Hand-over note after the customer visit

The customer sells kits for radio-controlled models and small robots. They want a standard-size metal gear digital servo with 180 degrees of travel, to move control surfaces, steering and light joints through push rods.

**Fit**
- Opening 41 x 20.5 mm; four 4.5 mm fixing holes on a 48.5 x 10 mm pattern.
- Output shaft on the centreline, 10 mm from the middle of the pattern, toward the lead.
- At most 30 mm below the mounting face, and 21 mm above it with the horn on.
- Their other arms need the usual 25-tooth, 5.9 mm spline and an M3 x 8 screw.
- Rods of 1.4 mm wire hook in 7 to 9 mm from the shaft's axis.
- Three-wire lead with a 2.54 mm three-way socket, supply in the middle. The signal wire also reports position.
- No more than 70 g.

**Performance at 6 V**
- 1.18 N m stalled (1.2 kg on a 100 mm arm) and 0.39 N m lasting.
- 0.13 s for 60 degrees, or 460 degrees a second.
- Their linkages jam at 110 degrees either side of centre. The servo must never get there, even with a lost signal.

**Surroundings**
- -10 to 50 °C, dusty but dry.
- Random vibration of 0.04 g²/Hz, and drops from 750 mm.

**Business**
- 100,000 a year. It is a mid-priced product: buyers compare prices, but they send back servos with stripped teeth or a loose shaft.
- We make small geared drives, moulding our own plastics and cutting our own gears. Our finest hob is module 0.3, and we have no reamers under 2 mm.

**Design reasoning**

I start with what the rod does to the shaft. I put the innermost horn holes at 7.4 mm, so a stall pulls with 1,180 / 7.4 = 159 N, well above the case. That force sizes the bearings. The torque sizes the teeth, and the 20.5 mm opening limits everything.

**255 to 1 in a room 17.6 mm wide**

With walls of about 1.3 mm beside it, a 17 mm can is about the largest round motor that goes through the opening. I take a brushed 17 x 18 mm motor: 19,500 rpm free, 7.5 mN m stalled at 2.8 A. It stands upright at the end away from the lead. Lying down, it would need a right-angle stage.

460 degrees a second is 76.7 rpm, so the ratio must be about 254. Above the upper seam the case is 17.6 mm wide inside. The last stage carries the most load and gets module 0.5, so its wheel can have 33 teeth (17.1 mm over the tips). Against 11 teeth that gives 3:1. With three stages, the first two would each need 9.2:1. From a 9-tooth pinion at module 0.3 that means an 83-tooth wheel, 25 mm across. So I need four stages: 52/9 x 49/12 x 36/10 x 33/11 = 255.

Four stages in a row would spread their centres over 38.6 mm, with the motor's and the output wheel's radii still to add. I fold the train instead. Gears one and three share a pin at x = -1, gear two sits above the motor at x = -10.2, and the output is at x = 10. Both module 0.3 meshes then have to work at the third mesh's 9.2 mm. Each has 61 teeth, which gives 9.15 mm, and profile shifts add the last 0.05. Wheels that overlap lie at least 0.4 mm apart at rest, and end play can take up 0.2 mm of that.

The end pin has to stand where the motor pinion turns. A small moulded hood covers that pinion and carries the pin, and the second wheel's hub is a cup that turns over the hood.

**Which teeth need steel**

The output mesh carries 1.18 / 0.00825 = 143 N on 4.5 mm of common face. With 90 % passed per mesh, the third carries 1.18 / 3 / 0.9 / 0.0072 = 61 N on 2 mm. With a form factor of 0.3, the roots see 143 / (4.5 x 0.5 x 0.3) = 212 MPa and 61 / (2 x 0.4 x 0.3) = 254 MPa. The third mesh also has the smaller, more sharply curved teeth, so its flanks are the worst in the train. Its pinion and wheel are 42CrMo4 bar, quenched and tempered to 30 HRC. The motor pinion is the same steel.

The other wheels are free-cutting brass. The first and third pinions are phosphor bronze, and all three compound gears run greased on hardened 2 mm pins without bushes. Each wheel is pressed onto its pinion's spigot, and the bore is reamed to 2.03 mm afterwards, because pressing closes it. The motor pinion's 1.48 mm bore is too small for our reamers, so a round broach sizes it.

**Where the rod pulls**

The horn load acts 10.3 mm above the middle of the upper bearing, and the bearings are 14.5 mm apart. The upper one takes 159 x 24.8 / 14.5 = 272 N from the rod. The tooth force adds about 82 N in the worst direction, 354 N in all. A plain nylon bush would wear under that and let the shaft go loose, which is what buyers send back. I use ball bearings. The 5.9 mm spline has to pass through the upper one, so its bore is 6 mm (6 x 12 x 3). The lower is 4 x 9 x 4, sunk in the deck.

The output gear is one piece of brass. Its weakest section is the 5.25 mm groove under the spline, drilled through for the M3 thread. The rod bends it at about 86 MPa and the torque shears it at 46 MPa.

**A case that sets the gear centres**

Two half shells would need a separate gear plate, and every loose joint moves a centre. I use three mouldings in 30 % glass-filled nylon. The middle case has a fixed deck, with the train above and the motor, potentiometer and board below. The top case carries the tabs, the upper bearing and the pins' upper sockets. The bottom cover closes the room below. The meshes run freely with their centres 0.04 mm off either way, so I hold the seats to that. Volume pays for the moulds. They ask for 0.5 degrees of draft outside, which makes the body 40.4 x 20.2 mm at the lower seam. Four 2 x 32 mm tapping screws run from the bottom cover into the top case.

The motor's front bush centres it in the deck, and adhesive holds the can. If vibration breaks the adhesive, the cover's floor lies 0.3 mm below the rear bush, and the pinion still covers at least 0.7 of the first wheel's 1.0 mm face, even with the first gear at the top of its 0.2 mm end play.

**Knowing the angle, and stopping**

A magnetic sensor on the main board would sit over 12 mm below the output shaft's end, so it would need a second board. An 11 mm potentiometer fits in that space. Its 1.5 mm blade slides in a 1.51 mm slot in the output gear, so it reads the output itself and not the gears' lash.

For a lost signal I want steel against case, not software. A 2 mm spring pin under the output wheel meets two blocks on the deck at 98 degrees either side. At 5.6 mm radius a stall presses it with 211 N.

**Board, lead and assembly**

The board lies beside the motor, 1 mm thick, with two corners cut away for the screw posts. Two wires go to the motor and three to the potentiometer. The lead leaves through a soft boot that the case squeezes onto it. No wire crosses the moving joint.

The lower bearing and the motor go in first. The first gear drops in 1.2 mm off its place and slides under the hood, and then the pins are pressed in. Gear two, output gear, gear three, upper bearing and top case follow, and each gear is greased as it goes in. The potentiometer goes in once the pins and bearings are pressed home, from below, with the output gear's slot in view. Then come the wired board with its boot, the cover and the screws. For service, the sticker across the lower seam is cut and four screws free the bottom cover and, once the horn is pulled off, the top case, and the potentiometer's wires have enough slack to lift the board out. The motor's two wires are only about 4 mm long and have to be unsoldered first.

**Against the brief**

- Opening: met by the case, 40.5 x 20.2 mm with the end sticker, in 41 x 20.5 mm. The soft boot stands 4.7 mm past the opening's edge, so it must be fed through first and bent.
- Hole pattern, shaft position, spline, thread and socket: met, 4.5 mm on 48.5 x 10 mm, 10 mm toward the lead, 25 teeth on 5.9 mm, M3 threaded 8 mm deep, and 2.54 mm.
- Rod holes: met, 1.5 mm for the 1.4 mm wire, at 7.4 and 8.2 mm (7 to 9 asked).
- Depth and height: met, 26.9 mm (of 30) below the mounting face and 18.8 mm above it, or under 21 mm with a screw head up to 3 mm high.
- Mass: met, 56 g of 70.
- Travel: met, 90 degrees each way.
- Limit: the stops stand at 98 degrees, short of 110. Whether the blocks survive a run into them at full speed is to be tested.
- Speed: just missed. 19,500 / 255 gives 0.131 s, or 459 degrees a second, and gear drag slows it further; how far is to be tested. Before release the motor needs a faster winding, chosen once that drag is measured and not in the model yet; it will draw more than 2.8 A stalled, which the bridge and the plug must carry, and its stall will load the teeth and the upper bearing harder.
- Stall torque: to be tested. The bridge's losses cut the current to about 2.6 A, which leaves 1.77 N m before friction. The train must pass 67 %, and I estimate 65 to 78 %. At 65 % the horn gets 1.15 N m, a miss, so the faster winding must also stall harder.
- Stripped teeth: not shown. The sums for the roots take 1.18 N m, but at 78 % a stall reaches 1.38; that, fatigue and a run into the stops have to be worked out, also for the shaft's groove.
- Lasting 0.39 N m: to be tested for heat.
- Position report: wired for; the firmware is separate work.
- Temperature, vibration and drop: to be tested. The grease is a soft NLGI 1 grade for the cold end.
- Dry dust: to be tested. The seams have lips but no gaskets, and the shaft's hole has no seal over the open upper bearing. The hole or that bearing needs a seal or shield before release.
- Price: not costed; parts, moulds and assembly have to be priced.

Some weak spots stay open, and their cures aren't in the model yet. The upper bearing's static rating is about 290 N, so a stall with the rod in the worst direction overloads it and can loosen the shaft; it needs a larger one, in a larger boss. I estimate 870 MPa on the brass output wheel's flanks, so repeated stalls will flatten them, and lash at the horn of about 0.8 degrees from new. That wheel and its bronze pinion need hardened steel, and the customer has yet to say whether the lash will do.

**A stalled motor in a closed case**

A full stall takes 6 x 2.8 = 16.8 W, and more with the faster winding. In a closed case that overheats motor and board if it lasts, which can burn someone or start a fire. So the controller has to limit it, in the firmware that is still separate work: once the shaft has stood still for a second with the bridge on for more than 45 % of the time, it goes down to 45 % until the shaft moves toward its commanded angle. Being pushed back doesn't count, or a springy linkage would call up the full stall again every second. It doesn't go to nothing, which would let go of a control surface. The potentiometer and the controller's own output tell it enough, so the board needs no further part.

The current then falls to 0.45 x 2.6 = 1.17 A and the heat to 0.45 x 1.17 x 6 = 3.2 W. At the low end of my estimate for the train, 0.45 x 1.77 x 0.65 = 0.518 N m is left at the horn while the motor is cold. At 100 °C its copper has 1.31 times the resistance, which leaves 0.518 / 1.31 = 0.395 N m, and 3.2 / 1.31 = 2.4 W. The torque is then only 1 % above the 0.39 N m that has to last, and hot magnets weaken, so it isn't shown. The faster winding will need its own percentage, with room for that loss.

No servo is sold without this limit in its firmware. Before that, a test at 50 °C has to show whether motor and board bear these 2.4 to 3.2 W for good, whether 0.39 N m is still there when they are hot, and how long and how often a full stall may last.

design.py (build123d, millimetres) builds the pieces and their assembly, and ends with product, the parts list, where each made piece names the folder of its shop programs. Its other words: bodies: what moves as one, the first standing still; joins: how the copies of a body hold; joints: a tree, each at 0 in the pose drawn; couples: gears, screws, belts and cables; cables: drawn only; order: each copy with the way it comes from, and how far; show: about six seconds of the product at work; part_of: the larger machine; yearly: how many are made in a year; spec: the ratings, loads, sizes and flows of such a product; drives: what moves each axis; tools: tool points with their payload; tolerances: datums, sizes and fits that matter, by piece. Part 1 of 2:

FILE: design.py
"""Standard-size digital servo: brushed motor, four metal spur stages, potentiometer feedback, 180 degrees."""

import math
from collections import namedtuple

from build123d import *


# Heights count from the underside of the bottom cover; +x points to the cable end.

# Case
CASE_L, CASE_W, CASE_R = 40, 19.8, 1  # at the upper seam; the draft widens it toward the lower one
DRAFT, STEEP_DRAFT, SHUT_OFF = 0.5, 2, 3
WALL, SIDE_WALL, TOP_WALL = 1.2, 1.5, 1.1  # floors and roofs; sides under the upper seam; sides over it
SEAM_LOW, SEAM_HIGH = 6.1, 26.9
LIP_H, LIP_INSET, LIP_PLAY, REBATE_H = 0.6, 0.65, 0.05, 0.8  # locating lips of the middle case
LIP_L, LIP_W, LIP_GAP = 30, 10.6, 6  # their lengths along the sides and the ends; their gaps beside the output wheel
EDGE_R, LEAD_IN = 0.25, 0.3
INSIDE_R, SLIP = 0.25, 0.05  # inside corners; room round a bought part in its pocket

# Case screws
SCREW_X, SCREW_Y = 17.8, 7.8
SCREW_D, SCREW_HEAD_D, SCREW_HEAD_H = 2, 3.5, 1.3  # JIS B 1122 pan head
SCREW_L, SCREW_PITCH, SCREW_POINT = 32, 0.63, 0.8
SCREW_HOLE_D, PILOT_D, PILOT_SPARE, CORNER_R = 2.2, 1.7, 0.6, 2.1
SCREW_SEAT = SCREW_HEAD_H  # the heads lie flush with the bottom

# Gear train: 52/9 x 49/12 x 36/10 x 33/11 = 255 to 1. Each mesh runs freely with its centres CENTRE_TOLERANCE closer or further
Gear = namedtuple("Gear", "module teeth shift backlash z face")
PRESSURE_ANGLE, CENTRE_TOLERANCE = 20, 0.04
GREASE = "lithium complex PAO grease with PTFE, NLGI 1, 0.1 g on teeth, pins and the open bearing"
MOTOR_PINION = Gear(0.3, 9, 0.4, 0, 22.3, 2)
WHEEL_1 = Gear(0.3, 52, -0.23, 0.06, 23.1, 1)
PINION_1 = Gear(0.3, 12, 0.4, 0, 24.1, 2.1)
WHEEL_2 = Gear(0.3, 49, -0.23, 0.06, 24.6, 1.2)
PINION_2 = Gear(0.4, 10, 0.4, 0.01, 30.6, 2.7)
WHEEL_3 = Gear(0.4, 36, -0.4, 0.03, 31.1, 2)
PINION_3 = Gear(0.5, 11, 0.4, 0.02, 26.2, 4.9)
OUTPUT_WHEEL = Gear(0.5, 33, -0.4, 0.01, 26, 4.7)
OUTPUT_X = 10
CENTRE_X = OUTPUT_X - OUTPUT_WHEEL.module * (OUTPUT_WHEEL.teeth + PINION_3.teeth) / 2
MOTOR_X = CENTRE_X - WHEEL_3.module * (WHEEL_3.teeth + PINION_2.teeth) / 2  # the shifts of the first two meshes suit this distance
Pin = namedtuple("Pin", "x z length")
PIN_D, CENTRE_PIN, END_PIN = 2, Pin(CENTRE_X, 20.2, 16), Pin(MOTOR_X, 25.7, 10)
PIN_SEAT_D, PIN_SOCKET_D = PIN_D - 0.02, PIN_D + 0.01  # pressed into the middle case, a close slip fit in the top case
GEAR_BORE = PIN_D + 0.03  # reamed after the wheel has been pressed on
SPIGOT_1_D, SPIGOT_2_D, SPIGOT_3_D = 3, 3, 4.5  # wheels' bores, reamed H7
PRESS_1, PRESS_2, PRESS_3 = 0.03, 0.03, 0.04  # what the spigots have over them at their largest: drive fits H7/x7
SPIGOT_PROUD, BREAK, END_PLAY = 0.2, 0.1, 0.2  # the spigots' ends are the thrust faces
HUB_2_D, HUB_2_RECESS_D, HUB_2_WEB = 9.6, 7.8, 2
SPIGOT_1_END = WHEEL_1.z - SPIGOT_PROUD
SPIGOT_2_END = PINION_2.z - HUB_2_WEB - SPIGOT_PROUD
SPIGOT_3_END = WHEEL_3.z + WHEEL_3.face + SPIGOT_PROUD

# Output gear; its spline is the standard 25T servo spline, tapped M3
SPLINE_TEETH, SPLINE_D, SPLINE_ROOT_D, SPLINE_LAND = 25, 5.9, 5.3, 0.12
SHAFT_TOP = 43.8
SPLINE_GROOVE = 5.6, 39.8, 0.5  # diameter, lower side, width
RUN_OUT_D, RUN_OUT_Z, RUN_OUT_R = 5.25, 38.5, 0.5  # a round groove in which the rotary broach's one edge stops
THREAD_D, THREAD_PITCH, THREAD_L, TAP_DRILL_L, THREAD_MOUTH = 3, 0.5, 8, 9.5, 0.15  # takes the kit's M3 x 8 horn screw
Bearing = namedtuple("Bearing", "bore outside width z")
UPPER_BEARING = Bearing(6, 12, 3, 33.6)  # MR126, the largest that the shaft boss takes
LOWER_BEARING = Bearing(4, 9, 4, 18.6)  # 684ZZ, sunk in the deck
UPPER_SEAT_D, LOWER_SEAT_D = UPPER_BEARING.outside - 0.03, LOWER_BEARING.outside - 0.03  # light press fits
UPPER_TOP, LOWER_TOP = UPPER_BEARING.z + UPPER_BEARING.width, LOWER_BEARING.z + LOWER_BEARING.width
COLLAR_D, STUB_D, STUB_END, RELIEF_H = 6.6, 5.2, 17.6, 0.2
SLOT_W, SLOT_DEPTH = 1.51, 2  # open across the stub's end: the potentiometer's blade slides in it, along and up
STOP_PIN_D, STOP_PIN_L, STOP_PIN_WALL, STOP_PIN_SLOT, STOP_PIN_CHAMFER = 2, 6, 0.4, 0.24, 0.45  # ISO 8752
STOP_PIN_R, STOP_PIN_TOP, STOP_ANGLE = 5.6, 29.2, 98  # the hard stops lie 8 degrees beyond the travel
TRAVEL = 180

# Top case
SHOULDER_Z, LEDGE_W, LEDGE_H = 35, 0.5, 0.3
PLATEAU_Z, PLATEAU_D, PLATEAU_W = 37.2, 19.5, 18
PAD_Z, PAD_X0, PAD_X1, PAD_R, TONGUE_X, TONGUE_D = 37.8, -14.1, -1.3, 0.6, -1.4, 4.2
FRAME_W, RECESS_H = 1, 0.3
CRESCENT_X, CRESCENT_D, CRESCENT_Z = -10.4, 12.6, 36.5
BOSS_STEPS = (13.2, 38.2), (11, 39)  # diameter and top
SHAFT_HOLE_D = 6.3
TAB_SPAN, TAB_W, TAB_T, TAB_R = 54, 18.5, 2.5, 1.5
TAB_HOLE_D, TAB_HOLE_X, TAB_HOLE_Y, TAB_SLOT, SLOT_R = 4.5, 48.5, 10, 2.6, 0.35  # standard servo mounting pattern
RIB_W, RIB_H = 1, 1.5
GEAR_ROOM_TOP, PIN_BOSS_D = SPIGOT_3_END + END_PLAY, 4.4

# Middle case
DECK_Z, GEAR_GAP = 22.7, 0.3  # the deck; room round the wheels' tips
HOOD_D, HOOD_ROOF = 7.2, 24.7  # covers the motor pinion and carries the end pin
WHEEL_1_SHIFT = 1.2  # the first wheel drops in this far from its place, then slides under the hood
STOP_X0, STOP_X1, STOP_Y, STOP_Z = 5.2, 8.7, 4.9, 25.5  # the two stop blocks
CRADLE_H, POT_RIB_PITCH, POT_RIB_H, POT_RIB_PLAY = 9, 6, 3, 0.02

# Bottom cover
BEVEL_X, BEVEL_Y, BEVEL_H = 1.8, 1.6, 1.8
DIMPLE_D, DIMPLE_H = 2, 0.3
POST_FOOT = 1.1  # a sloping foot joins each screw post to the floor, over the head's recess and clear of the motor

# Motor and potentiometer
VOLTS, STALL_AMPS, STALL_TORQUE = 6, 2.8, 1.18  # the torque is at the output
MOTOR_D, MOTOR_L, MOTOR_FACE, MOTOR_CAP_D, MOTOR_CAP_H = 17, 18, 19.8, 16, 1.5
MOTOR_SHAFT_D, MOTOR_BUSH_D, MOTOR_BUSH_H, GLUE_GAP = 1.5, 5, 1.5, 0.15  # the bush centres it, the can is glued
MOTOR_SEAT_D = MOTOR_BUSH_D + 0.02
MOTOR_TAIL_H, MOTOR_PLAY = 0.5, 0.3  # its rear bush stands this far over the cover's floor, which backs up the glue
MOTOR_PINION_BORE = MOTOR_SHAFT_D - 0.02  # a drive fit R7/h6, pressed on until it is flush with the shaft's end
MOTOR_TAB_ANGLE, MOTOR_TAB_W, MOTOR_TAB_T, MOTOR_TAB_L = 40, 1.2, 0.3, 1.5  # two tags at the rim of the brush cap
POT_W, POT_H, POT_TOP, POT_BUSH_D, POT_BUSH_H, POT_SHAFT_D, POT_BLADE, POT_BLADE_L = 11, 5.5, 14.8, 6, 2.5, 3.5, 1.5, 2
POT_TAG_X, POT_TAG_PITCH, POT_TAG_L = 4.5, 2.5, 1.8
POT_SCREW_L, POT_SCREW_HEAD_D, POT_BOSS_W = 5, 7, 3.8
POT_PINCH = 0.25  # the boss is this much shorter than the potentiometer, so that the screw clamps it
POT_SCREW_X = OUTPUT_X - (POT_W + POT_BOSS_W) / 2 - SLIP

# Board, beside the motor; its bridge faces the bottom cover
BOARD_X0, BOARD_X1, BOARD_W, BOARD_T, BOARD_TOP, BOARD_PLAY = -1.2, 17, 16.4, 1, 5.2, 0.2
BOARD_CORNER_X, BOARD_CORNER_Y, BOARD_NOTCH_X, BOARD_NOTCH_W, BOARD_R = 15.4, 5.3, 13.9, 5.6, 0.6
BOARD_REST_XS, BOARD_REST_Y = (0.2, OUTPUT_X + POT_RIB_PITCH / 2), 7.4
LEAD_PAD_X, LEAD_PAD_PITCH, LEAD_HOLE = 12.2, 2.5, 1  # the motor's wires have the same holes
MOTOR_PAD_X, MOTOR_PAD_Y = 0.3, 4.6
POT_PAD_X, POT_PAD_Y, POT_PAD_PITCH, POT_HOLE = 12.2, -6.2, 1.9, 0.8

# Lead, boot and plug
WIRE_D, MOTOR_WIRE_D = 1.3, 1.1  # the motor's wires
POT_WIRE_D, POT_WIRE_R = 0.8, 2.5  # wire and its bends
BOOT_BORE = 3 * WIRE_D - 0.15, WIRE_D - 0.15  # grips the lead
NECK_W, NECK_H, NECK_SQUEEZE = 5.6, 2.6, 0.35  # the case squeezes the boot onto the lead
FLANGE_W, FLANGE_H, FLANGE_T = 7, 3.8, 1.2
SLEEVE_L, SLEEVE_ROOT, SLEEVE_TIP = 3.8, (6.4, 3.2), (5.4, 2.6)
NOTCH_Z = SEAM_LOW - LIP_H - NECK_H
LEAD_Z = NOTCH_Z + NECK_H / 2
PLUG_L, PLUG_W, PLUG_T, PLUG_PITCH = 14, 7.9, 2.6, 2.54  # JR servo socket
CONTACT_X, CONTACT_L, CONTACT_W, HEADER_PIN = 2, 11, 1.6, 0.64  # for standard square header pins

# Horn and labels
HORN_D, HORN_T, HORN_TOP = 20.8, 2.1, 45.4
HORN_HUB_D, HORN_SOCKET_L, HORN_SOCKET_MINOR, HORN_PRESS = 8.6, 3.5, 5.4, 0.01  # a thumb pushes it on
HORN_RING_H, HORN_RECESS_D, HORN_WEB, HORN_BORE = 0.3, 6.2, 0.8, 3.4
HORN_HOLE_D, HORN_ROW_R, HORN_ROW_PITCH = 1.5, 7.4, 3.5
HORN_ANGLE = -8 * 360 / SPLINE_TEETH  # pushed on eight teeth round
FILM_T, STICKER_D, STICKER_Z = 0.1, 9.6, 6.8

BASE = Align.CENTER, Align.CENTER, Align.MIN
HANG = Align.CENTER, Align.CENTER, Align.MAX
CORNERS = [(x * SCREW_X, y * SCREW_Y) for x in (1, -1) for y in (1, -1)]


def lean(height, angle=DRAFT):
    return height * math.tan(math.radians(angle))


def level(z, down=False):
    """A sketch plane at that height, facing up or down."""
    return Plane((0, 0, z), x_dir=(1, 0, 0), z_dir=(0, 0, -1 if down else 1))


def swell(z):
    """How far the drafted outside stands beyond its size at the upper seam."""
    return lean(SEAM_HIGH - SEAM_LOW - abs(z - SEAM_LOW))


def plan(z, inset=0, down=False):
    """The case's outline at that height."""
    grow = 2 * (swell(z) - inset)
    with BuildSketch(level(z, down)) as outline:
        RectangleRounded(CASE_L + grow, CASE_W + grow, max(CASE_R - inset, 0.5))
    return outline.sketch


def room_plan(z, wall, down=False):
    """The inside of the case between its four screw posts."""
    grow = 2 * (swell(z) - wall)
    with BuildSketch(level(z, down)) as room:
        Rectangle(CASE_L + grow, CASE_W + grow)
        with GridLocations(2 * (SCREW_X + CORNER_R), 2 * (SCREW_Y + CORNER_R), 2, 2):
            RectangleRounded(4 * CORNER_R, 4 * CORNER_R, CORNER_R, mode=Mode.SUBTRACT)
        fillet(room.vertices().group_by(lambda v: round(abs(v.X), 2))[-1] + room.vertices().group_by(lambda v: round(abs(v.Y), 2))[-1], 2 * INSIDE_R)
    return room.sketch


def lip_plan(z, play=0, down=False):
    """A cross whose four ends are the lips, or with play their rebates."""
    grow = 2 * (swell(z) - LIP_INSET + play)
    with BuildSketch(level(z, down)) as cross:
        Rectangle(LIP_L + 4 * play, CASE_W + grow)
        Rectangle(CASE_L + grow, LIP_W + 4 * play)
    return cross.sketch


def drafted(sketch, height, angle=DRAFT):
    """The sketch extruded the way it faces, with its sides leaning in."""
    prisms = []
    for face in sketch.faces():
        prism = Solid.extrude(face, face.normal_at() * height)
        sides = [side for side in prism.faces() if abs(side.normal_at().Z) < 0.5]
        prisms.append(prism.draft(sides, Plane(face), angle))
    return prisms


def pocket(sketch, depth):
    """A drafted pocket whose floor is blended into its walls."""
    prism = drafted(sketch, depth)[0]
    return prism.fillet(INSIDE_R, prism.edges().group_by(Axis((0, 0, 0), sketch.face().normal_at()))[-1])


def peg(d, z0, z1, angle=DRAFT):
    """A drafted round of diameter d at z0 that narrows toward z1."""
    far = d / 2 - lean(abs(z1 - z0), angle)
    return Solid.make_cone(d / 2, far, abs(z1 - z0), level(z0, z1 < z0))


def mouth(d, z, down=False, size=LEAD_IN):
    """The lead-in of a hole that starts at z."""
    return Solid.make_cone(d / 2 + size, d / 2 - 0.1, size + 0.1, level(z, down))


def section(points):
    """Half the section of a round piece, from radii and heights."""
    with BuildSketch(Plane.XZ) as half:
        Polygon(*points, align=None)
    return half.sketch


def top(gear):
    return gear.z + gear.face


def tip_r(gear):
    return gear.module * (gear.teeth / 2 + 1 + gear.shift)


def root_r(gear):
    return gear.module * (gear.teeth / 2 - 1.25 + gear.shift)


def tooth_gaps(gear):
    """The involute gaps of a gear that has a tooth on +x, sketched at its lower face."""
    angle, pitch_r = math.radians(PRESSURE_ANGLE), gear.module * gear.teeth / 2
    base_r, root, outer = pitch_r * math.cos(angle), root_r(gear), tip_r(gear) + 0.01
    tooth = gear.module * (math.pi / 2 + 2 * gear.shift * math.tan(angle)) - gear.backlash

    def flank(r, side):
        roll = math.acos(min(base_r / r, 1))
        half = math.pi / gear.teeth - tooth / (2 * pitch_r) - (math.tan(angle) - angle) + (math.tan(roll) - roll)
        return r * math.cos(half), side * r * math.sin(half)

    start = max(base_r, root)
    with BuildSketch() as gap:
        with BuildLine():
            for side in (1, -1):
                ThreePointArc(*(flank(r, side) for r in (start, (start + outer) / 2, outer)))
                if start > root:
                    Line(flank(root, side), flank(start, side))
            Line(flank(root, 1), flank(root, -1))
            Polyline(flank(outer, 1), (outer + gear.module, 0), flank(outer, -1))
        make_face()
    with BuildSketch(level(gear.z)) as gaps:
        with PolarLocations(0, gear.teeth, start_angle=180 / gear.teeth):
            add(gap.sketch)
    return gaps.sketch


def serration(tip_d, root_d, tip_land, root_land):
    """Corners of the 25 V-teeth, one of them on +x."""
    pitch, tip, root = 2 * math.pi / SPLINE_TEETH, tip_land / tip_d, root_land / root_d
    tooth = (tip_d, -tip), (tip_d, tip), (root_d, pitch / 2 - root), (root_d, pitch / 2 + root)
    return [(d / 2 * math.cos(k * pitch + a), d / 2 * math.sin(k * pitch + a)) for k in range(SPLINE_TEETH) for d, a in tooth]


# ---------------------------------------------------------------- case


def keyhole(z, x0, inset=0):
    """The plateau's outline: round about the output, straight from there to x0."""
    half = PLATEAU_W / 2 - inset
    with BuildSketch(level(z)) as outline:
        with Locations((x0, 0)):
            RectangleRounded(OUTPUT_X - x0, 2 * half, PAD_R, align=(Align.MIN, Align.CENTER))
        with Locations(Location((OUTPUT_X, 0), 180)):
            Circle(PLATEAU_D / 2 - inset)
        fillet(outline.vertices().filter_by(lambda v: v.X > 0 and abs(abs(v.Y) - half) < 0.01), 2)
    return outline.sketch


def top_case_outside():
    ledge_z = SHOULDER_Z - LEDGE_H
    tab_top, foot = SEAM_HIGH + TAB_T, ledge_z - 1
    with BuildPart() as case:
        # plateau
        add(drafted(keyhole(foot, (PAD_X0 + PAD_X1) / 2), PLATEAU_Z - foot))
        fillet(case.edges().group_by(Axis.Z)[-1], EDGE_R)

        # label pad, with its tongue over the centre pin
        with BuildPart() as pad:
            with BuildSketch(level(foot), mode=Mode.PRIVATE) as outline:
                with Locations(((PAD_X0 + PAD_X1) / 2, 0)):
                    RectangleRounded(PAD_X1 - PAD_X0, PLATEAU_W, PAD_R)
                with Locations(Location((TONGUE_X, 0), 180)):
                    Circle(TONGUE_D / 2)
                fillet(outline.vertices().filter_by(lambda v: abs(v.Y) < TONGUE_D), LEAD_IN)
            add(drafted(outline.sketch, PAD_Z - foot))
            fillet(pad.edges().group_by(Axis.Z)[-1], EDGE_R)
        with BuildSketch(level(PAD_Z)):
            with Locations(((PAD_X0 + PAD_X1) / 2, 0)):
                RectangleRounded(PAD_X1 - PAD_X0 - 2 * FRAME_W, PLATEAU_W - 2 * FRAME_W, 0.4)
        extrude(amount=-RECESS_H, mode=Mode.SUBTRACT)

        # body with its ledge
        with BuildPart() as body:
            add(drafted(plan(SEAM_HIGH), ledge_z - SEAM_HIGH))
            fillet(body.edges().group_by(Axis.Z)[-1], EDGE_R)
            extrude(plan(ledge_z, LEDGE_W), LEDGE_H)
            fillet(body.edges().group_by(Axis.Z)[-1], EDGE_R)

        # crescent and the two steps round the shaft
        for x, d, z0, z1 in (CRESCENT_X, CRESCENT_D, SHOULDER_Z, CRESCENT_Z), *((OUTPUT_X, d, PLATEAU_Z, z) for d, z in BOSS_STEPS):
            with BuildPart() as step:
                with Locations((x, 0)):
                    add(peg(d, z0, z1, STEEP_DRAFT))
                fillet(step.edges().group_by(Axis.Z)[-1], EDGE_R)

        # mounting tabs and their ribs
        with BuildPart() as tabs:
            with BuildSketch(level(SEAM_HIGH), mode=Mode.PRIVATE) as tab:
                RectangleRounded(TAB_SPAN, TAB_W, TAB_R)
                with GridLocations(TAB_HOLE_X, TAB_HOLE_Y, 2, 2):
                    Circle(TAB_HOLE_D / 2, mode=Mode.SUBTRACT)
                with GridLocations(TAB_SPAN, TAB_HOLE_Y, 2, 2):
                    Rectangle(TAB_SPAN - TAB_HOLE_X, TAB_SLOT, mode=Mode.SUBTRACT)
                fillet(tab.vertices().filter_by(lambda v: abs(abs(abs(v.Y) - TAB_HOLE_Y / 2) - TAB_SLOT / 2) < 0.01), SLOT_R)
            add(drafted(tab.sketch, TAB_T, 2 * DRAFT))
            fillet(tabs.edges().group_by(Axis.Z)[-1], EDGE_R)
        with BuildSketch(Plane.XZ):
            toe, root = TAB_SPAN / 2 - 2 * EDGE_R, CASE_L / 2 - 0.1
            Polygon((-toe, tab_top), (toe, tab_top), (root, tab_top + RIB_H), (-root, tab_top + RIB_H), align=None)
        extrude(amount=RIB_W / 2, both=True)
    return case.part


def make_top_case():
    low_roof, high_roof = SHOULDER_Z - WALL, PLATEAU_Z - WALL
    seat_top = UPPER_TOP + END_PLAY
    with BuildPart() as case:
        add(top_case_outside())
        # gear room
        add(pocket(room_plan(SEAM_HIGH, TOP_WALL), low_roof - SEAM_HIGH), mode=Mode.SUBTRACT)
        add(drafted(keyhole(low_roof, PAD_X0 + WALL, WALL), high_roof - low_roof, STEEP_DRAFT), mode=Mode.SUBTRACT)
        with Locations((CRESCENT_X, 0)):
            add(peg(CRESCENT_D - 2 * WALL, low_roof, CRESCENT_Z - WALL, STEEP_DRAFT), mode=Mode.SUBTRACT)
        extrude(lip_plan(SEAM_HIGH, LIP_PLAY), REBATE_H, mode=Mode.SUBTRACT)
        # bearing seat, tied to the walls by three ribs
        with Locations((OUTPUT_X, 0)):
            add(peg(UPPER_BEARING.outside + 2 * WALL, high_roof, UPPER_BEARING.z, STEEP_DRAFT))
        with BuildSketch(level(high_roof, down=True), mode=Mode.PRIVATE) as ribs:
            with Locations((OUTPUT_X, 0)):
                Rectangle(RIB_W, PLATEAU_W)
                Rectangle(PLATEAU_W / 2, RIB_W, align=(Align.MIN, Align.CENTER))
        add(drafted(ribs.sketch, high_roof - low_roof, STEEP_DRAFT))
        with Locations((OUTPUT_X, 0, UPPER_BEARING.z)):
            Cylinder(UPPER_SEAT_D / 2, seat_top - UPPER_BEARING.z, align=BASE, mode=Mode.SUBTRACT)
            Cylinder(UPPER_BEARING.outside / 2 - 0.9, seat_top + RELIEF_H - UPPER_BEARING.z, align=BASE, mode=Mode.SUBTRACT)
            Cylinder(SHAFT_HOLE_D / 2, SHAFT_TOP - UPPER_BEARING.z, align=BASE, mode=Mode.SUBTRACT)
        with Locations((OUTPUT_X, 0)):
            add(mouth(UPPER_SEAT_D, UPPER_BEARING.z), mode=Mode.SUBTRACT)
        # sockets of the two gear pins
        for pin in CENTRE_PIN, END_PIN:
            with Locations((pin.x, 0)):
                add(peg(PIN_BOSS_D, high_roof, GEAR_ROOM_TOP, STEEP_DRAFT))
                add(mouth(PIN_D, GEAR_ROOM_TOP), mode=Mode.SUBTRACT)
            with Locations((pin.x, 0, pin.z + LEAD_IN)):
                Cylinder(PIN_SOCKET_D / 2, pin.length, align=BASE, mode=Mode.SUBTRACT)
        # pilot holes of the case screws
        with Locations(*CORNERS):
            add(peg(PILOT_D, SEAM_HIGH, SCREW_SEAT + SCREW_L + PILOT_SPARE), mode=Mode.SUBTRACT)
            add(mouth(PILOT_D, SEAM_HIGH), mode=Mode.SUBTRACT)
    return case.part


def pinion_room():
    """The motor's seat runs on under the hood, and opens there toward the first wheel."""
    with BuildPart() as room:
        with Locations((MOTOR_X, 0)):
            add(peg(MOTOR_SEAT_D, DECK_Z, HOOD_ROOF, SHUT_OFF))
    return room.part


def middle_case_outside():
    wheel_1_room, output_room = 2 * (tip_r(WHEEL_1) + GEAR_GAP), 2 * (tip_r(OUTPUT_WHEEL) + GEAR_GAP)
    with BuildPart() as case:
        add(drafted(plan(SEAM_LOW), SEAM_HIGH - SEAM_LOW))
        # upper lips, the gear deck and the room for the output wheel
        add(drafted(lip_plan(SEAM_HIGH), LIP_H, STEEP_DRAFT))
        add(pocket(room_plan(SEAM_HIGH + LIP_H, SIDE_WALL, down=True), SEAM_HIGH + LIP_H - DECK_Z), mode=Mode.SUBTRACT)
        with Locations((OUTPUT_X, 0, SEAM_HIGH)):
            Box(LIP_GAP, CASE_W, LIP_H, align=BASE, mode=Mode.SUBTRACT)
            Box(CASE_W, LIP_GAP, LIP_H, align=BASE, mode=Mode.SUBTRACT)
        with Locations((OUTPUT_X, 0)):
            add(peg(output_room, SEAM_HIGH, STOP_Z), mode=Mode.SUBTRACT)
        # two blocks whose hollow ends stop the output's pin
        with BuildPart():
            with BuildSketch(level(DECK_Z), mode=Mode.PRIVATE) as blocks:
                with Locations(((STOP_X0 + STOP_X1) / 2, 0)):
                    Rectangle(STOP_X1 - STOP_X0, CASE_W - WALL)
                    Rectangle(STOP_X1 - STOP_X0, 2 * STOP_Y, mode=Mode.SUBTRACT)
                with Locations((CENTRE_X + WHEEL_1_SHIFT, 0)):
                    Circle(tip_r(WHEEL_1) + BREAK, mode=Mode.SUBTRACT)
            add(drafted(blocks.sketch, STOP_Z - DECK_Z))
            with Locations((OUTPUT_X, 0)):
                with PolarLocations(STOP_PIN_R, 2, -STOP_ANGLE, 2 * STOP_ANGLE, endpoint=True):
                    add(peg(STOP_PIN_D + 2 * SLIP, STOP_Z, DECK_Z), mode=Mode.SUBTRACT)
        # hood, clear of the first wheel, with the end pin's boss on its roof; thrust boss of the first gear
        with BuildPart():
            with Locations((MOTOR_X, 0)):
                add(peg(HOOD_D, DECK_Z, SPIGOT_2_END, STEEP_DRAFT))
            with Locations((CENTRE_X, 0)):
                add(peg(wheel_1_room + 2 * lean(SPIGOT_2_END - DECK_Z), SPIGOT_2_END, DECK_Z), mode=Mode.SUBTRACT)
        for x, z0, z1 in (MOTOR_X, HOOD_ROOF, SPIGOT_2_END), (CENTRE_X, DECK_Z, SPIGOT_1_END):
            with Locations((x, 0)):
                add(peg(PIN_BOSS_D, z0, z1))
        # seats of the two pins and of the lower bearing
        for pin, z in (CENTRE_PIN, SPIGOT_1_END), (END_PIN, SPIGOT_2_END):
            with Locations((pin.x, 0, pin.z)):
                add(dowel(PIN_SEAT_D, pin.length), mode=Mode.SUBTRACT)
            with Locations((pin.x, 0)):
                add(mouth(PIN_D, z, down=True, size=BREAK), mode=Mode.SUBTRACT)
        with Locations((OUTPUT_X, 0, LOWER_BEARING.z)):
            Cylinder(LOWER_SEAT_D / 2, DECK_Z - LOWER_BEARING.z, align=BASE, mode=Mode.SUBTRACT)
        with Locations((OUTPUT_X, 0)):
            add(mouth(LOWER_SEAT_D, DECK_Z, down=True), mode=Mode.SUBTRACT)
        # coring of the potentiometer's screw boss
        with Locations((POT_SCREW_X, 0)):
            add(peg(PILOT_D, DECK_Z, POT_TOP + WALL), mode=Mode.SUBTRACT)
    return case.part


def wall_ribs(xs, y, z, length):
    """Ribs that hang from z along both side walls, at each of xs, and reach in as far as y."""
    width = RIB_W + lean(length)
    with BuildSketch(level(z, down=True)) as ribs:
        with Locations(*((x, 0) for x in xs)):
            Rectangle(width, CASE_W - WALL)
            Rectangle(width, 2 * (y - lean(length)), mode=Mode.SUBTRACT)
    return drafted(ribs.sketch, length)


def make_middle_case():
    lip_z, roof, pot_back = SEAM_LOW - LIP_H, DECK_Z - WALL, POT_TOP - POT_H
    pot_ribs = OUTPUT_X - POT_RIB_PITCH / 2, OUTPUT_X + POT_RIB_PITCH / 2
    with BuildPart() as case:
        add(middle_case_outside())
        # lower lips, and the tongue that holds the boot down
        add(drafted(lip_plan(SEAM_LOW, down=True), LIP_H, STEEP_DRAFT))
        with Locations((CASE_L / 2 + swell(SEAM_LOW), 0, SEAM_LOW)):
            Box(SIDE_WALL, NECK_W - 2 * LIP_PLAY, LIP_H, align=(Align.MAX, Align.CENTER, Align.MAX))
        # the room under the deck, with all that hangs into it
        with BuildPart(mode=Mode.SUBTRACT):
            add(pocket(room_plan(lip_z, SIDE_WALL), roof - lip_z))
            # motor cradle, a half ring on the board's side; the pad for the motor's face, and the boss of the centre pin
            with Locations((MOTOR_X, 0)):
                add(peg(MOTOR_D + 2 * WALL, roof, roof - CRADLE_H).split(Plane.YZ), mode=Mode.SUBTRACT)
                add(peg(MOTOR_D + GLUE_GAP + 2 * lean(roof - lip_z), lip_z, roof))
                add(peg(MOTOR_SEAT_D + 2 * SIDE_WALL, roof, MOTOR_FACE), mode=Mode.SUBTRACT)
            with Locations((CENTRE_X, 0)):
                add(peg(PIN_BOSS_D, roof, MOTOR_FACE), mode=Mode.SUBTRACT)
            # boss of the lower bearing, and under it the sleeve for the potentiometer's bush
            with Locations((OUTPUT_X, 0)):
                add(peg(LOWER_BEARING.outside + 2 * WALL, roof, LOWER_BEARING.z - WALL), mode=Mode.SUBTRACT)
                add(peg(POT_BUSH_D + 2 * WALL, LOWER_BEARING.z - WALL, POT_TOP), mode=Mode.SUBTRACT)
            # four ribs brace that boss and key the potentiometer
            add(wall_ribs(pot_ribs, POT_BUSH_D / 3, roof, roof - POT_TOP), mode=Mode.SUBTRACT)
            add(wall_ribs(pot_ribs, POT_W / 2 + POT_RIB_PLAY + lean(POT_RIB_H), POT_TOP, POT_RIB_H), mode=Mode.SUBTRACT)
            # the potentiometer's screw boss, and a web that backs the edge which the screw clamps
            with BuildSketch(level(roof, down=True), mode=Mode.PRIVATE) as boss:
                with Locations((POT_SCREW_X, 0)):
                    RectangleRounded(POT_BOSS_W, POT_BOSS_W, POT_BOSS_W / 3)
            add(drafted(boss.sketch, roof - pot_back - POT_PINCH), mode=Mode.SUBTRACT)
            with BuildSketch(level(roof, down=True), mode=Mode.PRIVATE) as web:
                with Locations((POT_SCREW_X, 0)):
                    Rectangle(OUTPUT_X - POT_SCREW_X, WALL, align=(Align.MIN, Align.CENTER))
            add(drafted(web.sketch, roof - POT_TOP), mode=Mode.SUBTRACT)
        # four ribs on which the board seats
        add(wall_ribs(BOARD_REST_XS, BOARD_REST_Y, roof, roof - lip_z))
        with Locations(*((x, 0, lip_z) for x in BOARD_REST_XS)):
            with GridLocations(0, 2 * BOARD_REST_Y + RIB_W, 1, 2):
                Cylinder(0.4 * RIB_W, lip_z - BOARD_TOP, align=HANG)
        # seats of the motor's bush and of the potentiometer's, and the pilot hole of its screw
        for x, d, z0, z1 in (MOTOR_X, MOTOR_SEAT_D, MOTOR_FACE, DECK_Z), (OUTPUT_X, POT_BUSH_D + SLIP, POT_TOP, LOWER_BEARING.z):
            with Locations((x, 0, z0)):
                Cylinder(d / 2, z1 - z0, align=BASE, mode=Mode.SUBTRACT)
            with Locations((x, 0)):
                add(mouth(d, z0), mode=Mode.SUBTRACT)
        add(pinion_room(), mode=Mode.SUBTRACT)
        with Locations((POT_SCREW_X, 0)):
            add(peg(PILOT_D, pot_back, pot_back + POT_SCREW_L + PILOT_SPARE), mode=Mode.SUBTRACT)
        # holes of the case screws
        with Locations(*CORNERS):
            add(peg(SCREW_HOLE_D + 2 * lean(SEAM_HIGH - SEAM_LOW), SEAM_LOW, SEAM_HIGH), mode=Mode.SUBTRACT)
    return case.part


def bevelled(inset, z):
    """A block whose lower edges have the cover's bevel, set in by inset and starting at z."""
    length, width = CASE_L + 2 * (swell(BEVEL_H) - inset), CASE_W + 2 * (swell(BEVEL_H) - inset)
    rise = SEAM_LOW / BEVEL_H - 1
    with BuildPart() as block:
        with BuildSketch(level(z)):
            Rectangle(length - 2 * BEVEL_X, width - 2 * BEVEL_Y)
        with BuildSketch(level(z + SEAM_LOW)):
            Rectangle(length + 2 * rise * BEVEL_X, width + 2 * rise * BEVEL_Y)
        loft(ruled=True)
    return block.part


def bottom_cover_outside():
    with BuildPart() as cover:
        add(drafted(plan(SEAM_LOW, down=True), SEAM_LOW))
        add(bevelled(0, 0), mode=Mode.INTERSECT)
        # open recesses for the screw heads
        with BuildSketch(mode=Mode.PRIVATE) as recesses:
            with GridLocations(2 * (SCREW_X + CORNER_R), 2 * (SCREW_Y + CORNER_R), 2, 2):
                RectangleRounded(4 * CORNER_R, 4 * CORNER_R, CORNER_R)
        for recess in drafted(recesses.sketch, SCREW_SEAT, STEEP_DRAFT):
            add(recess.fillet(INSIDE_R, recess.edges().group_by(Axis.Z)[-1]), mode=Mode.SUBTRACT)
        add(peg(DIMPLE_D, 0, DIMPLE_H, 20), mode=Mode.SUBTRACT)
    return cover.part


def boot_notch():
    with BuildPart() as notch:
        with BuildSketch(Plane.YZ.offset(CASE_L / 2 - 2 * WALL)) as opening:
            floor, rim = NECK_W / 2, NECK_W / 2 + lean(SEAM_LOW - NOTCH_Z, SHUT_OFF)
            Polygon((-floor, NOTCH_Z), (floor, NOTCH_Z), (rim, SEAM_LOW), (-rim, SEAM_LOW), align=None)
            fillet(opening.vertices().group_by(Axis.Y)[0], 0.5)
        extrude(amount=3 * WALL)
    return notch.part


def make_bottom_cover():
    with BuildPart() as cover:
        add(bottom_cover_outside())
        # tray with the feet of its posts, and rebates
        with BuildPart(mode=Mode.SUBTRACT):
            add(drafted(room_plan(SEAM_LOW, SIDE_WALL, down=True), SEAM_LOW - WALL))
            add(bevelled(SIDE_WALL / 3, WALL), mode=Mode.INTERSECT)
            with BuildSketch(level(WALL), mode=Mode.PRIVATE) as feet:
                foot = 4 * CORNER_R + 2 * POST_FOOT
                with GridLocations(2 * (SCREW_X + CORNER_R), 2 * (SCREW_Y + CORNER_R), 2, 2):
                    RectangleRounded(foot, foot, CORNER_R + POST_FOOT)
            add(drafted(feet.sketch, POST_FOOT, 45), mode=Mode.SUBTRACT)
        extrude(lip_plan(SEAM_LOW, LIP_PLAY, down=True), REBATE_H, mode=Mode.SUBTRACT)
        add(boot_notch(), mode=Mode.SUBTRACT)
        # room for the motor's can, and the floor under its rear bush
        motor_back = MOTOR_FACE - MOTOR_L
        with Locations((MOTOR_X, 0)):
            add(peg(MOTOR_D + 2 * GEAR_GAP, SEAM_LOW, motor_back + MOTOR_CAP_H - MOTOR_PLAY), mode=Mode.SUBTRACT)
            add(peg(MOTOR_BUSH_D + WALL, motor_back, motor_back - MOTOR_TAIL_H - MOTOR_PLAY, 20), mode=Mode.SUBTRACT)
        # four rests under the board, and two taller ribs at its end
        for xs, z in (BOARD_REST_XS, BOARD_TOP - BOARD_T - BOARD_PLAY), ([BOARD_X0 - BOARD_PLAY - RIB_W / 2], BOARD_TOP - BOARD_PLAY):
            with BuildSketch(level(WALL), mode=Mode.PRIVATE) as rests:
                with Locations(*((x, 0) for x in xs)):
                    Rectangle(RIB_W, CASE_W - WALL)
                    Rectangle(RIB_W, 2 * (BOARD_REST_Y - BOARD_PLAY), mode=Mode.SUBTRACT)
            add(drafted(rests.sketch, z - WALL, 2 * DRAFT))
        with Locations(*CORNERS):
            add(peg(SCREW_HOLE_D + 2 * lean(SEAM_LOW), SEAM_LOW, 0), mode=Mode.SUBTRACT)
    return cover.part


def make_boot():
    """Along x from the case's outer face; the case wall sits between its two flanges."""
    with BuildPart() as boot:
        for x in 0, -SIDE_WALL - FLANGE_T:
            with BuildPart() as flange:
                with BuildSketch(Plane.YZ.offset(x)):
                    RectangleRounded(FLANGE_W, FLANGE_H, 0.8)
                extrude(amount=FLANGE_T)
                fillet(flange.edges().filter_by(Plane.YZ), 0.3)
        with BuildSketch(Plane.YZ):
            RectangleRounded(NECK_W + NECK_SQUEEZE, NECK_H + NECK_SQUEEZE, 0.5)
        extrude(amount=-SIDE_WALL)
        for x, size in (FLANGE_T, SLEEVE_ROOT), (FLANGE_T + SLEEVE_L, SLEEVE_TIP):
            with BuildSketch(Plane.YZ.offset(x)):
                RectangleRounded(*size, 0.6)
        loft(ruled=True)
        fillet(boot.edges().group_by(Axis.X)[-1], 0.2)
        with BuildSketch(Plane.YZ):
            SlotOverall(*BOOT_BORE)
        extrude(amount=FLANGE_T + SLEEVE_L, both=True, mode=Mode.SUBTRACT)
    return boot.part


def horn_outside():
    with BuildPart() as horn:
        add(peg(HORN_D, HORN_TOP - HORN_T, HORN_TOP, 2 * DRAFT))
        fillet(horn.edges().group_by(Axis.Z)[-1], 0.15)
        add(peg(HORN_HUB_D, HORN_TOP, HORN_TOP + HORN_RING_H, 45))
        add(peg(HORN_RECESS_D, HORN_TOP + HORN_RING_H, SHAFT_TOP + HORN_WEB, 10), mode=Mode.SUBTRACT)
        with BuildSketch(level(HORN_TOP)):
            with PolarLocations(HORN_ROW_R, 4):
                with GridLocations(0, HORN_ROW_PITCH, 1, 3):
                    Circle(HORN_HOLE_D / 2)
        extrude(amount=-HORN_T, mode=Mode.SUBTRACT)
    return horn.part


def make_horn():
    hub_z = SHAFT_TOP - HORN_SOCKET_L
    with BuildPart() as horn:
        add(horn_outside())
        add(peg(HORN_HUB_D, HORN_TOP - HORN_T, hub_z, 2 * DRAFT))
        fillet(horn.edges().filter_by(lambda e: e.geom_type == GeomType.CIRCLE and abs(e.radius - HORN_HUB_D / 2) < 0.01).sort_by(Axis.Z)[0], 2 * INSIDE_R)
        with BuildSketch(level(hub_z)):  # 25T servo spline socket, a push fit
            Polygon(*serration(SPLINE_D - HORN_PRESS, HORN_SOCKET_MINOR, 0.14, 0.21), align=None)
        extrude(amount=HORN_SOCKET_L, mode=Mode.SUBTRACT)
        add(Solid.make_cone(SPLINE_D / 2 + 0.15, HORN_SOCKET_MINOR / 2 - 0.1, 0.5, level(hub_z)), mode=Mode.SUBTRACT)
        with Locations((0, 0, SHAFT_TOP)):
            Cylinder(HORN_BORE / 2, HORN_WEB, align=BASE, mode=Mode.SUBTRACT)
    return horn.part


LABEL_L, LABEL_W, LABEL_R = PAD_X1 - PAD_X0 - 2 * FRAME_W - 0.4, PLATEAU_W - 2 * FRAME_W - 0.4, 1


def make_top_label():
    with BuildPart() as label:
        with BuildSketch():
            RectangleRounded(LABEL_L, LABEL_W, LABEL_R)
        extrude(amount=FILM_T)
    return label.part


def make_seal_sticker():
    with BuildPart() as sticker:
        Cylinder(STICKER_D / 2, FILM_T, align=BASE)
    return sticker.part


# ---------------------------------------------------------------- gears


def pinion(gear, bore, spigot_d=0, spigot_end=None):
    """A pinion with the spigot that is pressed into its wheel, from the teeth to spigot_end."""
    with BuildPart() as part:
        with Locations((0, 0, gear.z)):
            Cylinder(tip_r(gear), gear.face, align=BASE)
        if spigot_d:
            below = spigot_end < gear.z
            with Locations((0, 0, spigot_end)):
                Cylinder(spigot_d / 2, abs(spigot_end - (gear.z if below else top(gear))), align=BASE if below else HANG)
            chamfer(part.edges().group_by(Axis.Z)[0 if below else -1], BREAK)
        extrude(tooth_gaps(gear), gear.face, mode=Mode.SUBTRACT)
        Cylinder(bore / 2, SHAFT_TOP, align=BASE, mode=Mode.SUBTRACT)
        chamfer(part.edges().filter_by(GeomType.CIRCLE).filter_by(lambda e: e.is_closed and e.radius < bore / 2 + 0.01), BREAK)
    return part.part


def make_motor_pinion():
    return pinion(MOTOR_PINION, MOTOR_PINION_BORE)


def make_first_pinion():
    return pinion(PINION_1, GEAR_BORE, SPIGOT_1_D + PRESS_1, SPIGOT_1_END)


def make_second_pinion():
    return pinion(PINION_2, GEAR_BORE, SPIGOT_2_D + PRESS_2, SPIGOT_2_END)


def make_third_pinion():
    return pinion(PINION_3, GEAR_BORE, SPIGOT_3_D + PRESS_3, SPIGOT_3_END)


def flat_wheel(gear, bore, seat_z):
    """The pinion enters at seat_z."""
    with BuildPart() as wheel:
        with Locations((0, 0, gear.z)):
            Cylinder(tip_r(gear), gear.face, align=BASE)
            Cylinder(bore / 2, gear.face, align=BASE, mode=Mode.SUBTRACT)
        add(mouth(bore, seat_z, down=seat_z > gear.z, size=BREAK), mode=Mode.SUBTRACT)
        extrude(tooth_gaps(gear), gear.face, mode=Mode.SUBTRACT)
    return wheel.part


def make_first_wheel():
    return flat_wheel(WHEEL_1, SPIGOT_1_D, top(WHEEL_1))


def make_second_wheel():
    """Its tall hub is a cup over the deck's hood."""
    hub_r, recess_r, bore_r, web_z = HUB_2_D / 2, HUB_2_RECESS_D / 2, SPIGOT_2_D / 2, PINION_2.z - HUB_2_WEB
    with BuildPart() as wheel:
        revolve(section([
            (bore_r, web_z), (recess_r, web_z), (recess_r, WHEEL_2.z), (tip_r(WHEEL_2), WHEEL_2.z), (tip_r(WHEEL_2), top(WHEEL_2)),
            (hub_r, top(WHEEL_2)), (hub_r, PINION_2.z - LEAD_IN), (hub_r - LEAD_IN, PINION_2.z), (bore_r + BREAK, PINION_2.z), (bore_r, PINION_2.z - BREAK),
        ]), Axis.Z)
        extrude(tooth_gaps(WHEEL_2), WHEEL_2.face, mode=Mode.SUBTRACT)
    return wheel.part


def make_third_wheel():
    return flat_wheel(WHEEL_3, SPIGOT_3_D, WHEEL_3.z)


def make_output_gear():
    wheel_r, spline_r, upper_r, lower_r = tip_r(OUTPUT_WHEEL), SPLINE_D / 2, UPPER_BEARING.bore / 2, LOWER_BEARING.bore / 2
    with BuildPart() as gear:
        revolve(section([
            (0, STUB_END), (lower_r - LEAD_IN, STUB_END), (lower_r, STUB_END + LEAD_IN), (lower_r, LOWER_TOP), (STUB_D / 2, LOWER_TOP),
            (STUB_D / 2, OUTPUT_WHEEL.z), (wheel_r, OUTPUT_WHEEL.z), (wheel_r, top(OUTPUT_WHEEL)),
            (COLLAR_D / 2, top(OUTPUT_WHEEL)), (COLLAR_D / 2, UPPER_BEARING.z), (upper_r, UPPER_BEARING.z), (upper_r, UPPER_TOP),
            (spline_r, UPPER_TOP + LEAD_IN), (spline_r, SHAFT_TOP - LEAD_IN), (spline_r - LEAD_IN, SHAFT_TOP), (0, SHAFT_TOP),
        ]), Axis.Z)
        groove_d, groove_z, groove_w = SPLINE_GROOVE
        with BuildSketch(level(groove_z)):
            Circle(SPLINE_D)
            Circle(groove_d / 2, mode=Mode.SUBTRACT)
        extrude(amount=groove_w, mode=Mode.SUBTRACT)
        with Locations((0, 0, RUN_OUT_Z)):
            Torus(RUN_OUT_D / 2 + RUN_OUT_R, RUN_OUT_R, mode=Mode.SUBTRACT)
        extrude(tooth_gaps(OUTPUT_WHEEL), OUTPUT_WHEEL.face, mode=Mode.SUBTRACT)
        with BuildSketch(level(RUN_OUT_Z)):
            Circle(SPLINE_D)
            Polygon(*serration(SPLINE_D, SPLINE_ROOT_D, SPLINE_LAND, SPLINE_LAND), align=None, mode=Mode.SUBTRACT)
        extrude(amount=SHAFT_TOP - RUN_OUT_Z, mode=Mode.SUBTRACT)
        # thread of the horn screw
        drill_r = (THREAD_D - THREAD_PITCH) / 2
        revolve(section([
            (0, SHAFT_TOP), (THREAD_D / 2, SHAFT_TOP), (THREAD_D / 2, SHAFT_TOP - THREAD_L), (drill_r, SHAFT_TOP - THREAD_L),
            (drill_r, SHAFT_TOP - TAP_DRILL_L), (0, SHAFT_TOP - TAP_DRILL_L - lean(drill_r, 20)),
        ]), Axis.Z, mode=Mode.SUBTRACT)
        add(mouth(THREAD_D, SHAFT_TOP, down=True, size=THREAD_MOUTH), mode=Mode.SUBTRACT)
        # slot for the potentiometer's blade, with its lead-in
        with BuildSketch(Plane.YZ):
            half = [(SLOT_W / 2 + LEAD_IN, STUB_END), (SLOT_W / 2, STUB_END + LEAD_IN), (SLOT_W / 2, STUB_END + SLOT_DEPTH)]
            Polygon(*half, *[(-y, z) for y, z in reversed(half)], align=None)
        extrude(amount=STUB_D / 2, both=True, mode=Mode.SUBTRACT)
        with Locations((STOP_PIN_R, 0)):
            Cylinder(STOP_PIN_D / 2, SHAFT_TOP, align=BASE, mode=Mode.SUBTRACT)
            add(mouth(STOP_PIN_D, OUTPUT_WHEEL.z, size=BREAK), mode=Mode.SUBTRACT)
    return gear.part

# ---------------------------------------------------------------- board


def board_outline():
    """Its corners are cut away for the screw posts, and a notch lets the lead dip under it."""
    side = BOARD_W / 2
    half = [(BOARD_X0, side), (BOARD_CORNER_X, side), (BOARD_CORNER_X, BOARD_CORNER_Y),
            (BOARD_X1, BOARD_CORNER_Y), (BOARD_X1, BOARD_NOTCH_W / 2), (BOARD_NOTCH_X, BOARD_NOTCH_W / 2)]
    with BuildSketch() as outline:
        Polygon(*[(x, -y) for x, y in half], *reversed(half), align=None)
        fillet(outline.vertices(), BOARD_R)
    return outline.sketch


LEAD_PADS = [(LEAD_PAD_X, k * LEAD_PAD_PITCH) for k in (-1, 0, 1)]
MOTOR_PADS = [(MOTOR_PAD_X, k * MOTOR_PAD_Y) for k in (1, -1)]
POT_PADS = [(POT_PAD_X + k * POT_PAD_PITCH, POT_PAD_Y) for k in (-1, 0, 1)]


def make_board():
    with BuildPart() as board:
        with BuildSketch():
            add(board_outline())
            with Locations(*LEAD_PADS, *MOTOR_PADS):
                Circle(LEAD_HOLE / 2, mode=Mode.SUBTRACT)
            with Locations(*POT_PADS):
                Circle(POT_HOLE / 2, mode=Mode.SUBTRACT)
        extrude(amount=BOARD_T)
    return board.part


# ---------------------------------------------------------------- bought parts


def make_motor():
    """Its front face lies on z = 0."""
    with BuildPart() as motor:
        Cylinder(MOTOR_D / 2, MOTOR_L - MOTOR_CAP_H, align=HANG)
        fillet(motor.edges().group_by(Axis.Z)[-1], 0.8)
        Cylinder(MOTOR_BUSH_D / 2, MOTOR_BUSH_H, align=BASE)
        with Locations((0, 0, -MOTOR_L)):
            Cylinder(MOTOR_CAP_D / 2, MOTOR_CAP_H, align=BASE)  # brush cap
            Cylinder(MOTOR_BUSH_D / 2, MOTOR_TAIL_H, align=HANG)
        with Locations((0, 0, MOTOR_CAP_H / 2 - MOTOR_L)):
            with PolarLocations(MOTOR_CAP_D / 2, 2, -MOTOR_TAB_ANGLE, 2 * MOTOR_TAB_ANGLE, endpoint=True):
                Box(2 * MOTOR_TAB_L, MOTOR_TAB_W, MOTOR_TAB_T)
        with GridLocations(0, 10, 1, 2):
            Cylinder(0.8, 1.5, align=HANG, mode=Mode.SUBTRACT)  # holes in the front face
        with Locations((0, 0, -MOTOR_L)):
            Cylinder(MOTOR_SHAFT_D / 2 + 0.02, MOTOR_L + MOTOR_BUSH_H, align=BASE, mode=Mode.SUBTRACT)
    return motor.part


def make_motor_shaft():
    with BuildPart() as shaft:
        with Locations((0, 0, -MOTOR_L)):
            Cylinder(MOTOR_SHAFT_D / 2, MOTOR_L + top(MOTOR_PINION) - MOTOR_FACE, align=BASE)
        chamfer(shaft.edges().group_by(Axis.Z)[-1], 0.15)
    return shaft.part


def make_potentiometer():
    """The face that seats under the deck lies on z = 0."""
    with BuildPart() as pot:
        with BuildSketch():
            RectangleRounded(POT_W, POT_W, 1)
        extrude(amount=-POT_H)
        Cylinder(POT_BUSH_D / 2, POT_BUSH_H, align=BASE)
        Cylinder(POT_SHAFT_D / 2 + 0.02, 2 * POT_BUSH_H, mode=Mode.SUBTRACT)
        with Locations((POT_TAG_X, 0, -POT_H)):
            with GridLocations(0, POT_TAG_PITCH, 1, 3):
                Box(0.3, 1.2, POT_TAG_L, align=HANG)
    return pot.part


def make_potentiometer_shaft():
    with BuildPart() as shaft:
        Cylinder(POT_SHAFT_D / 2, 2 * POT_BUSH_H)
        with Locations((0, 0, POT_BUSH_H)):
            Cylinder(POT_SHAFT_D / 2, POT_BLADE_L, align=BASE)
            with GridLocations(0, POT_BLADE + POT_SHAFT_D, 1, 2):
                Box(POT_SHAFT_D, POT_SHAFT_D, POT_BLADE_L, align=BASE, mode=Mode.SUBTRACT)
        chamfer(shaft.edges().group_by(Axis.Z)[-1], LEAD_IN)
    return shaft.part


def bearing_ring(bearing, outer):
    """The inner ring, or the outer one with its balls and cage as one solid"""
    split = bearing.bore / 2 + (bearing.outside - bearing.bore) / 7
    r0, r1 = (split + 0.03, bearing.outside / 2) if outer else (bearing.bore / 2, split)
    with BuildPart() as ring:
        Cylinder(r1, bearing.width, align=BASE)
        Cylinder(r0, bearing.width, align=BASE, mode=Mode.SUBTRACT)
        chamfer(ring.edges().filter_by(GeomType.CIRCLE).group_by(SortBy.RADIUS)[-1 if outer else 0], BREAK)
        if outer:
            with Locations((0, 0, 0), (0, 0, bearing.width)):
                Cylinder(r1 - (split - bearing.bore / 2), 0.3, mode=Mode.SUBTRACT)
    return ring.part


def make_upper_bearing_inner():
    return bearing_ring(UPPER_BEARING, False)


def make_upper_bearing_outer():
    return bearing_ring(UPPER_BEARING, True)


def make_lower_bearing_inner():
    return bearing_ring(LOWER_BEARING, False)


def make_lower_bearing_outer():
    return bearing_ring(LOWER_BEARING, True)


def dowel(d, length):
    with BuildPart() as pin:
        Cylinder(d / 2, length, align=BASE)
        chamfer(pin.edges().filter_by(GeomType.CIRCLE), d / 10)
    return pin.part


def make_centre_pin():
    return dowel(PIN_D, CENTRE_PIN.length)


def make_end_pin():
    return dowel(PIN_D, END_PIN.length)


def make_stop_pin():
    """As it sits in its hole: its top on z = 0, its slot in the line of the load."""
    with BuildPart() as pin:
        Cylinder(STOP_PIN_D / 2, STOP_PIN_L, align=HANG)
        chamfer(pin.edges().filter_by(GeomType.CIRCLE), STOP_PIN_CHAMFER, STOP_PIN_WALL / 2)
        Cylinder(STOP_PIN_D / 2 - STOP_PIN_WALL, STOP_PIN_L, align=HANG, mode=Mode.SUBTRACT)
        Box(STOP_PIN_SLOT, STOP_PIN_D, STOP_PIN_L, align=(Align.CENTER, Align.MAX, Align.MAX), mode=Mode.SUBTRACT)
    return pin.part


def tapping_screw(length, washer_d=0):
    """A cross-recessed pan head on z = 0, the shank toward -z."""
    with BuildPart() as screw:
        Cylinder(SCREW_HEAD_D / 2, SCREW_HEAD_H, align=BASE)
        fillet(screw.edges().group_by(Axis.Z)[-1], 0.8)
        if washer_d:
            Cylinder(washer_d / 2, 0.5, align=BASE)
        revolve(section([(0, 0), (0, -length), (SCREW_D / 3, -length), (SCREW_D / 2, SCREW_POINT - length), (SCREW_D / 2, 0)]), Axis.Z)
        for plane in Plane.XZ, Plane.YZ:
            with BuildSketch(plane):
                with Locations((0, SCREW_HEAD_H)):
                    Polygon((-1.1, 0), (-0.3, -1), (0.3, -1), (1.1, 0), align=None)
            extrude(amount=0.25, both=True, mode=Mode.SUBTRACT)
    return screw.part


def make_case_screw():
    return tapping_screw(SCREW_L)


def make_potentiometer_screw():
    return tapping_screw(POT_SCREW_L, POT_SCREW_HEAD_D)


def make_plug():
    """The wires enter at x = 0."""
    with BuildPart() as plug:
        Box(PLUG_L, PLUG_W, PLUG_T, align=(Align.MIN, Align.CENTER, Align.MIN))
        chamfer(plug.edges().filter_by(Axis.X).group_by(Axis.Z)[-1], 0.4)  # keys it in the receiver
        with GridLocations(0, PLUG_PITCH, 1, 3):
            with Locations((0, 0, PLUG_T / 2)):
                Box(CONTACT_X + CONTACT_L, CONTACT_W, CONTACT_W, align=(Align.MIN, Align.CENTER, Align.CENTER), mode=Mode.SUBTRACT)
                Box(PLUG_L, 1, 1, align=(Align.MIN, Align.CENTER, Align.CENTER), mode=Mode.SUBTRACT)
            with Locations((PLUG_L / 2 + 1, 0, PLUG_T)):
                Box(2.5, 1.2, PLUG_T / 2, align=HANG, mode=Mode.SUBTRACT)  # latch windows
    return plug.part


def make_plug_contact():
    with BuildPart() as contact:
        Box(CONTACT_L, CONTACT_W, CONTACT_W, align=(Align.MIN, Align.CENTER, Align.CENTER))
        with Locations((CONTACT_L / 2, 0)):
            Box(CONTACT_L, HEADER_PIN, HEADER_PIN, align=(Align.MIN, Align.CENTER, Align.CENTER), mode=Mode.SUBTRACT)
    return contact.part


# ---------------------------------------------------------------- lead

BOOT_X = CASE_L / 2 + swell(SEAM_LOW)
RUN_X, RUN_Y, RUN_Z = 34, 1, 6  # where the lead has straightened out
COIL_X, COIL_R, COIL_QUARTERS, TAIL_L = 60, 11.5, 10, 14  # the slack of the 250 mm lead lies in a coil
PLUG_X, PLUG_Y = COIL_X - TAIL_L, RUN_Y - 2 * COIL_R
PLUG_PLACE = Location((PLUG_X, PLUG_Y, 0), (0, 0, 180))


def cable(d, finish, way):
    return {"d": d, "finish": finish, "through": [["case", *point] for point in way]}


def lead_core(k, finish):
    """Core k of the flat lead, from its hole in the board through the boot to the plug."""
    y, under = k * WIRE_D, BOARD_TOP - BOARD_T
    ahead = [1, 0, 0]
    way = [
        ([LEAD_PAD_X, k * LEAD_PAD_PITCH, under - WIRE_D / 2], [1, -0.3 * k, -0.12]),
        ([BOOT_X - SIDE_WALL - FLANGE_T, y, LEAD_Z], ahead),
        ([BOOT_X + FLANGE_T + SLEEVE_L, y, LEAD_Z], ahead),
        ([RUN_X, RUN_Y + y, RUN_Z], ahead),
    ]
    for i in range(COIL_QUARTERS + 1):
        a, r = math.radians(90 * i), COIL_R + y
        z = RUN_Z + (PLUG_T / 2 - RUN_Z) * i / COIL_QUARTERS
        way.append(([COIL_X + r * math.sin(a), RUN_Y - COIL_R + r * math.cos(a), z], [math.cos(a), -math.sin(a), 0]))
    for x in PLUG_X, PLUG_X - CONTACT_X:
        way.append(([x, PLUG_Y - k * PLUG_PITCH, PLUG_T / 2], [-1, 0, 0]))
    return cable(WIRE_D, finish, way)


def motor_wire(k, finish):
    """From the tag on side k to its hole in the board."""
    a, r = math.radians(k * MOTOR_TAB_ANGLE), MOTOR_CAP_D / 2 + MOTOR_TAB_L
    return cable(MOTOR_WIRE_D, finish, [
        ([MOTOR_X + r * math.cos(a), r * math.sin(a), MOTOR_FACE - MOTOR_L + MOTOR_CAP_H / 2], [1, 0, 0]),
        ([MOTOR_PAD_X, k * MOTOR_PAD_Y, BOARD_TOP - BOARD_T - MOTOR_WIRE_D / 2], [1, -0.8 * k, 0.6]),
    ])


def potentiometer_wire(k, finish):
    """From tag k to its hole, with a bow of slack that lets the board be lifted out."""
    x, y = POT_PADS[k + 1]
    tag_x, tag_y, z, r = OUTPUT_X + POT_TAG_X, k * POT_TAG_PITCH, POT_TOP - POT_H - POT_TAG_L + POT_WIRE_D / 2, POT_WIRE_R
    return cable(POT_WIRE_D, finish, [
        ([tag_x, tag_y, z], [-1, 0, 0]),
        ([x, tag_y + r, z], [0, 1, 0]),
        ([x, -y, BOARD_TOP], [0, 0, -1]),
    ])


def place(x=0, y=0, z=0, turn=(0, 0, 0)):
    return Location((x, y, z), turn)


def half_tooth(gear):
    return 0, 0, 180 / gear.teeth
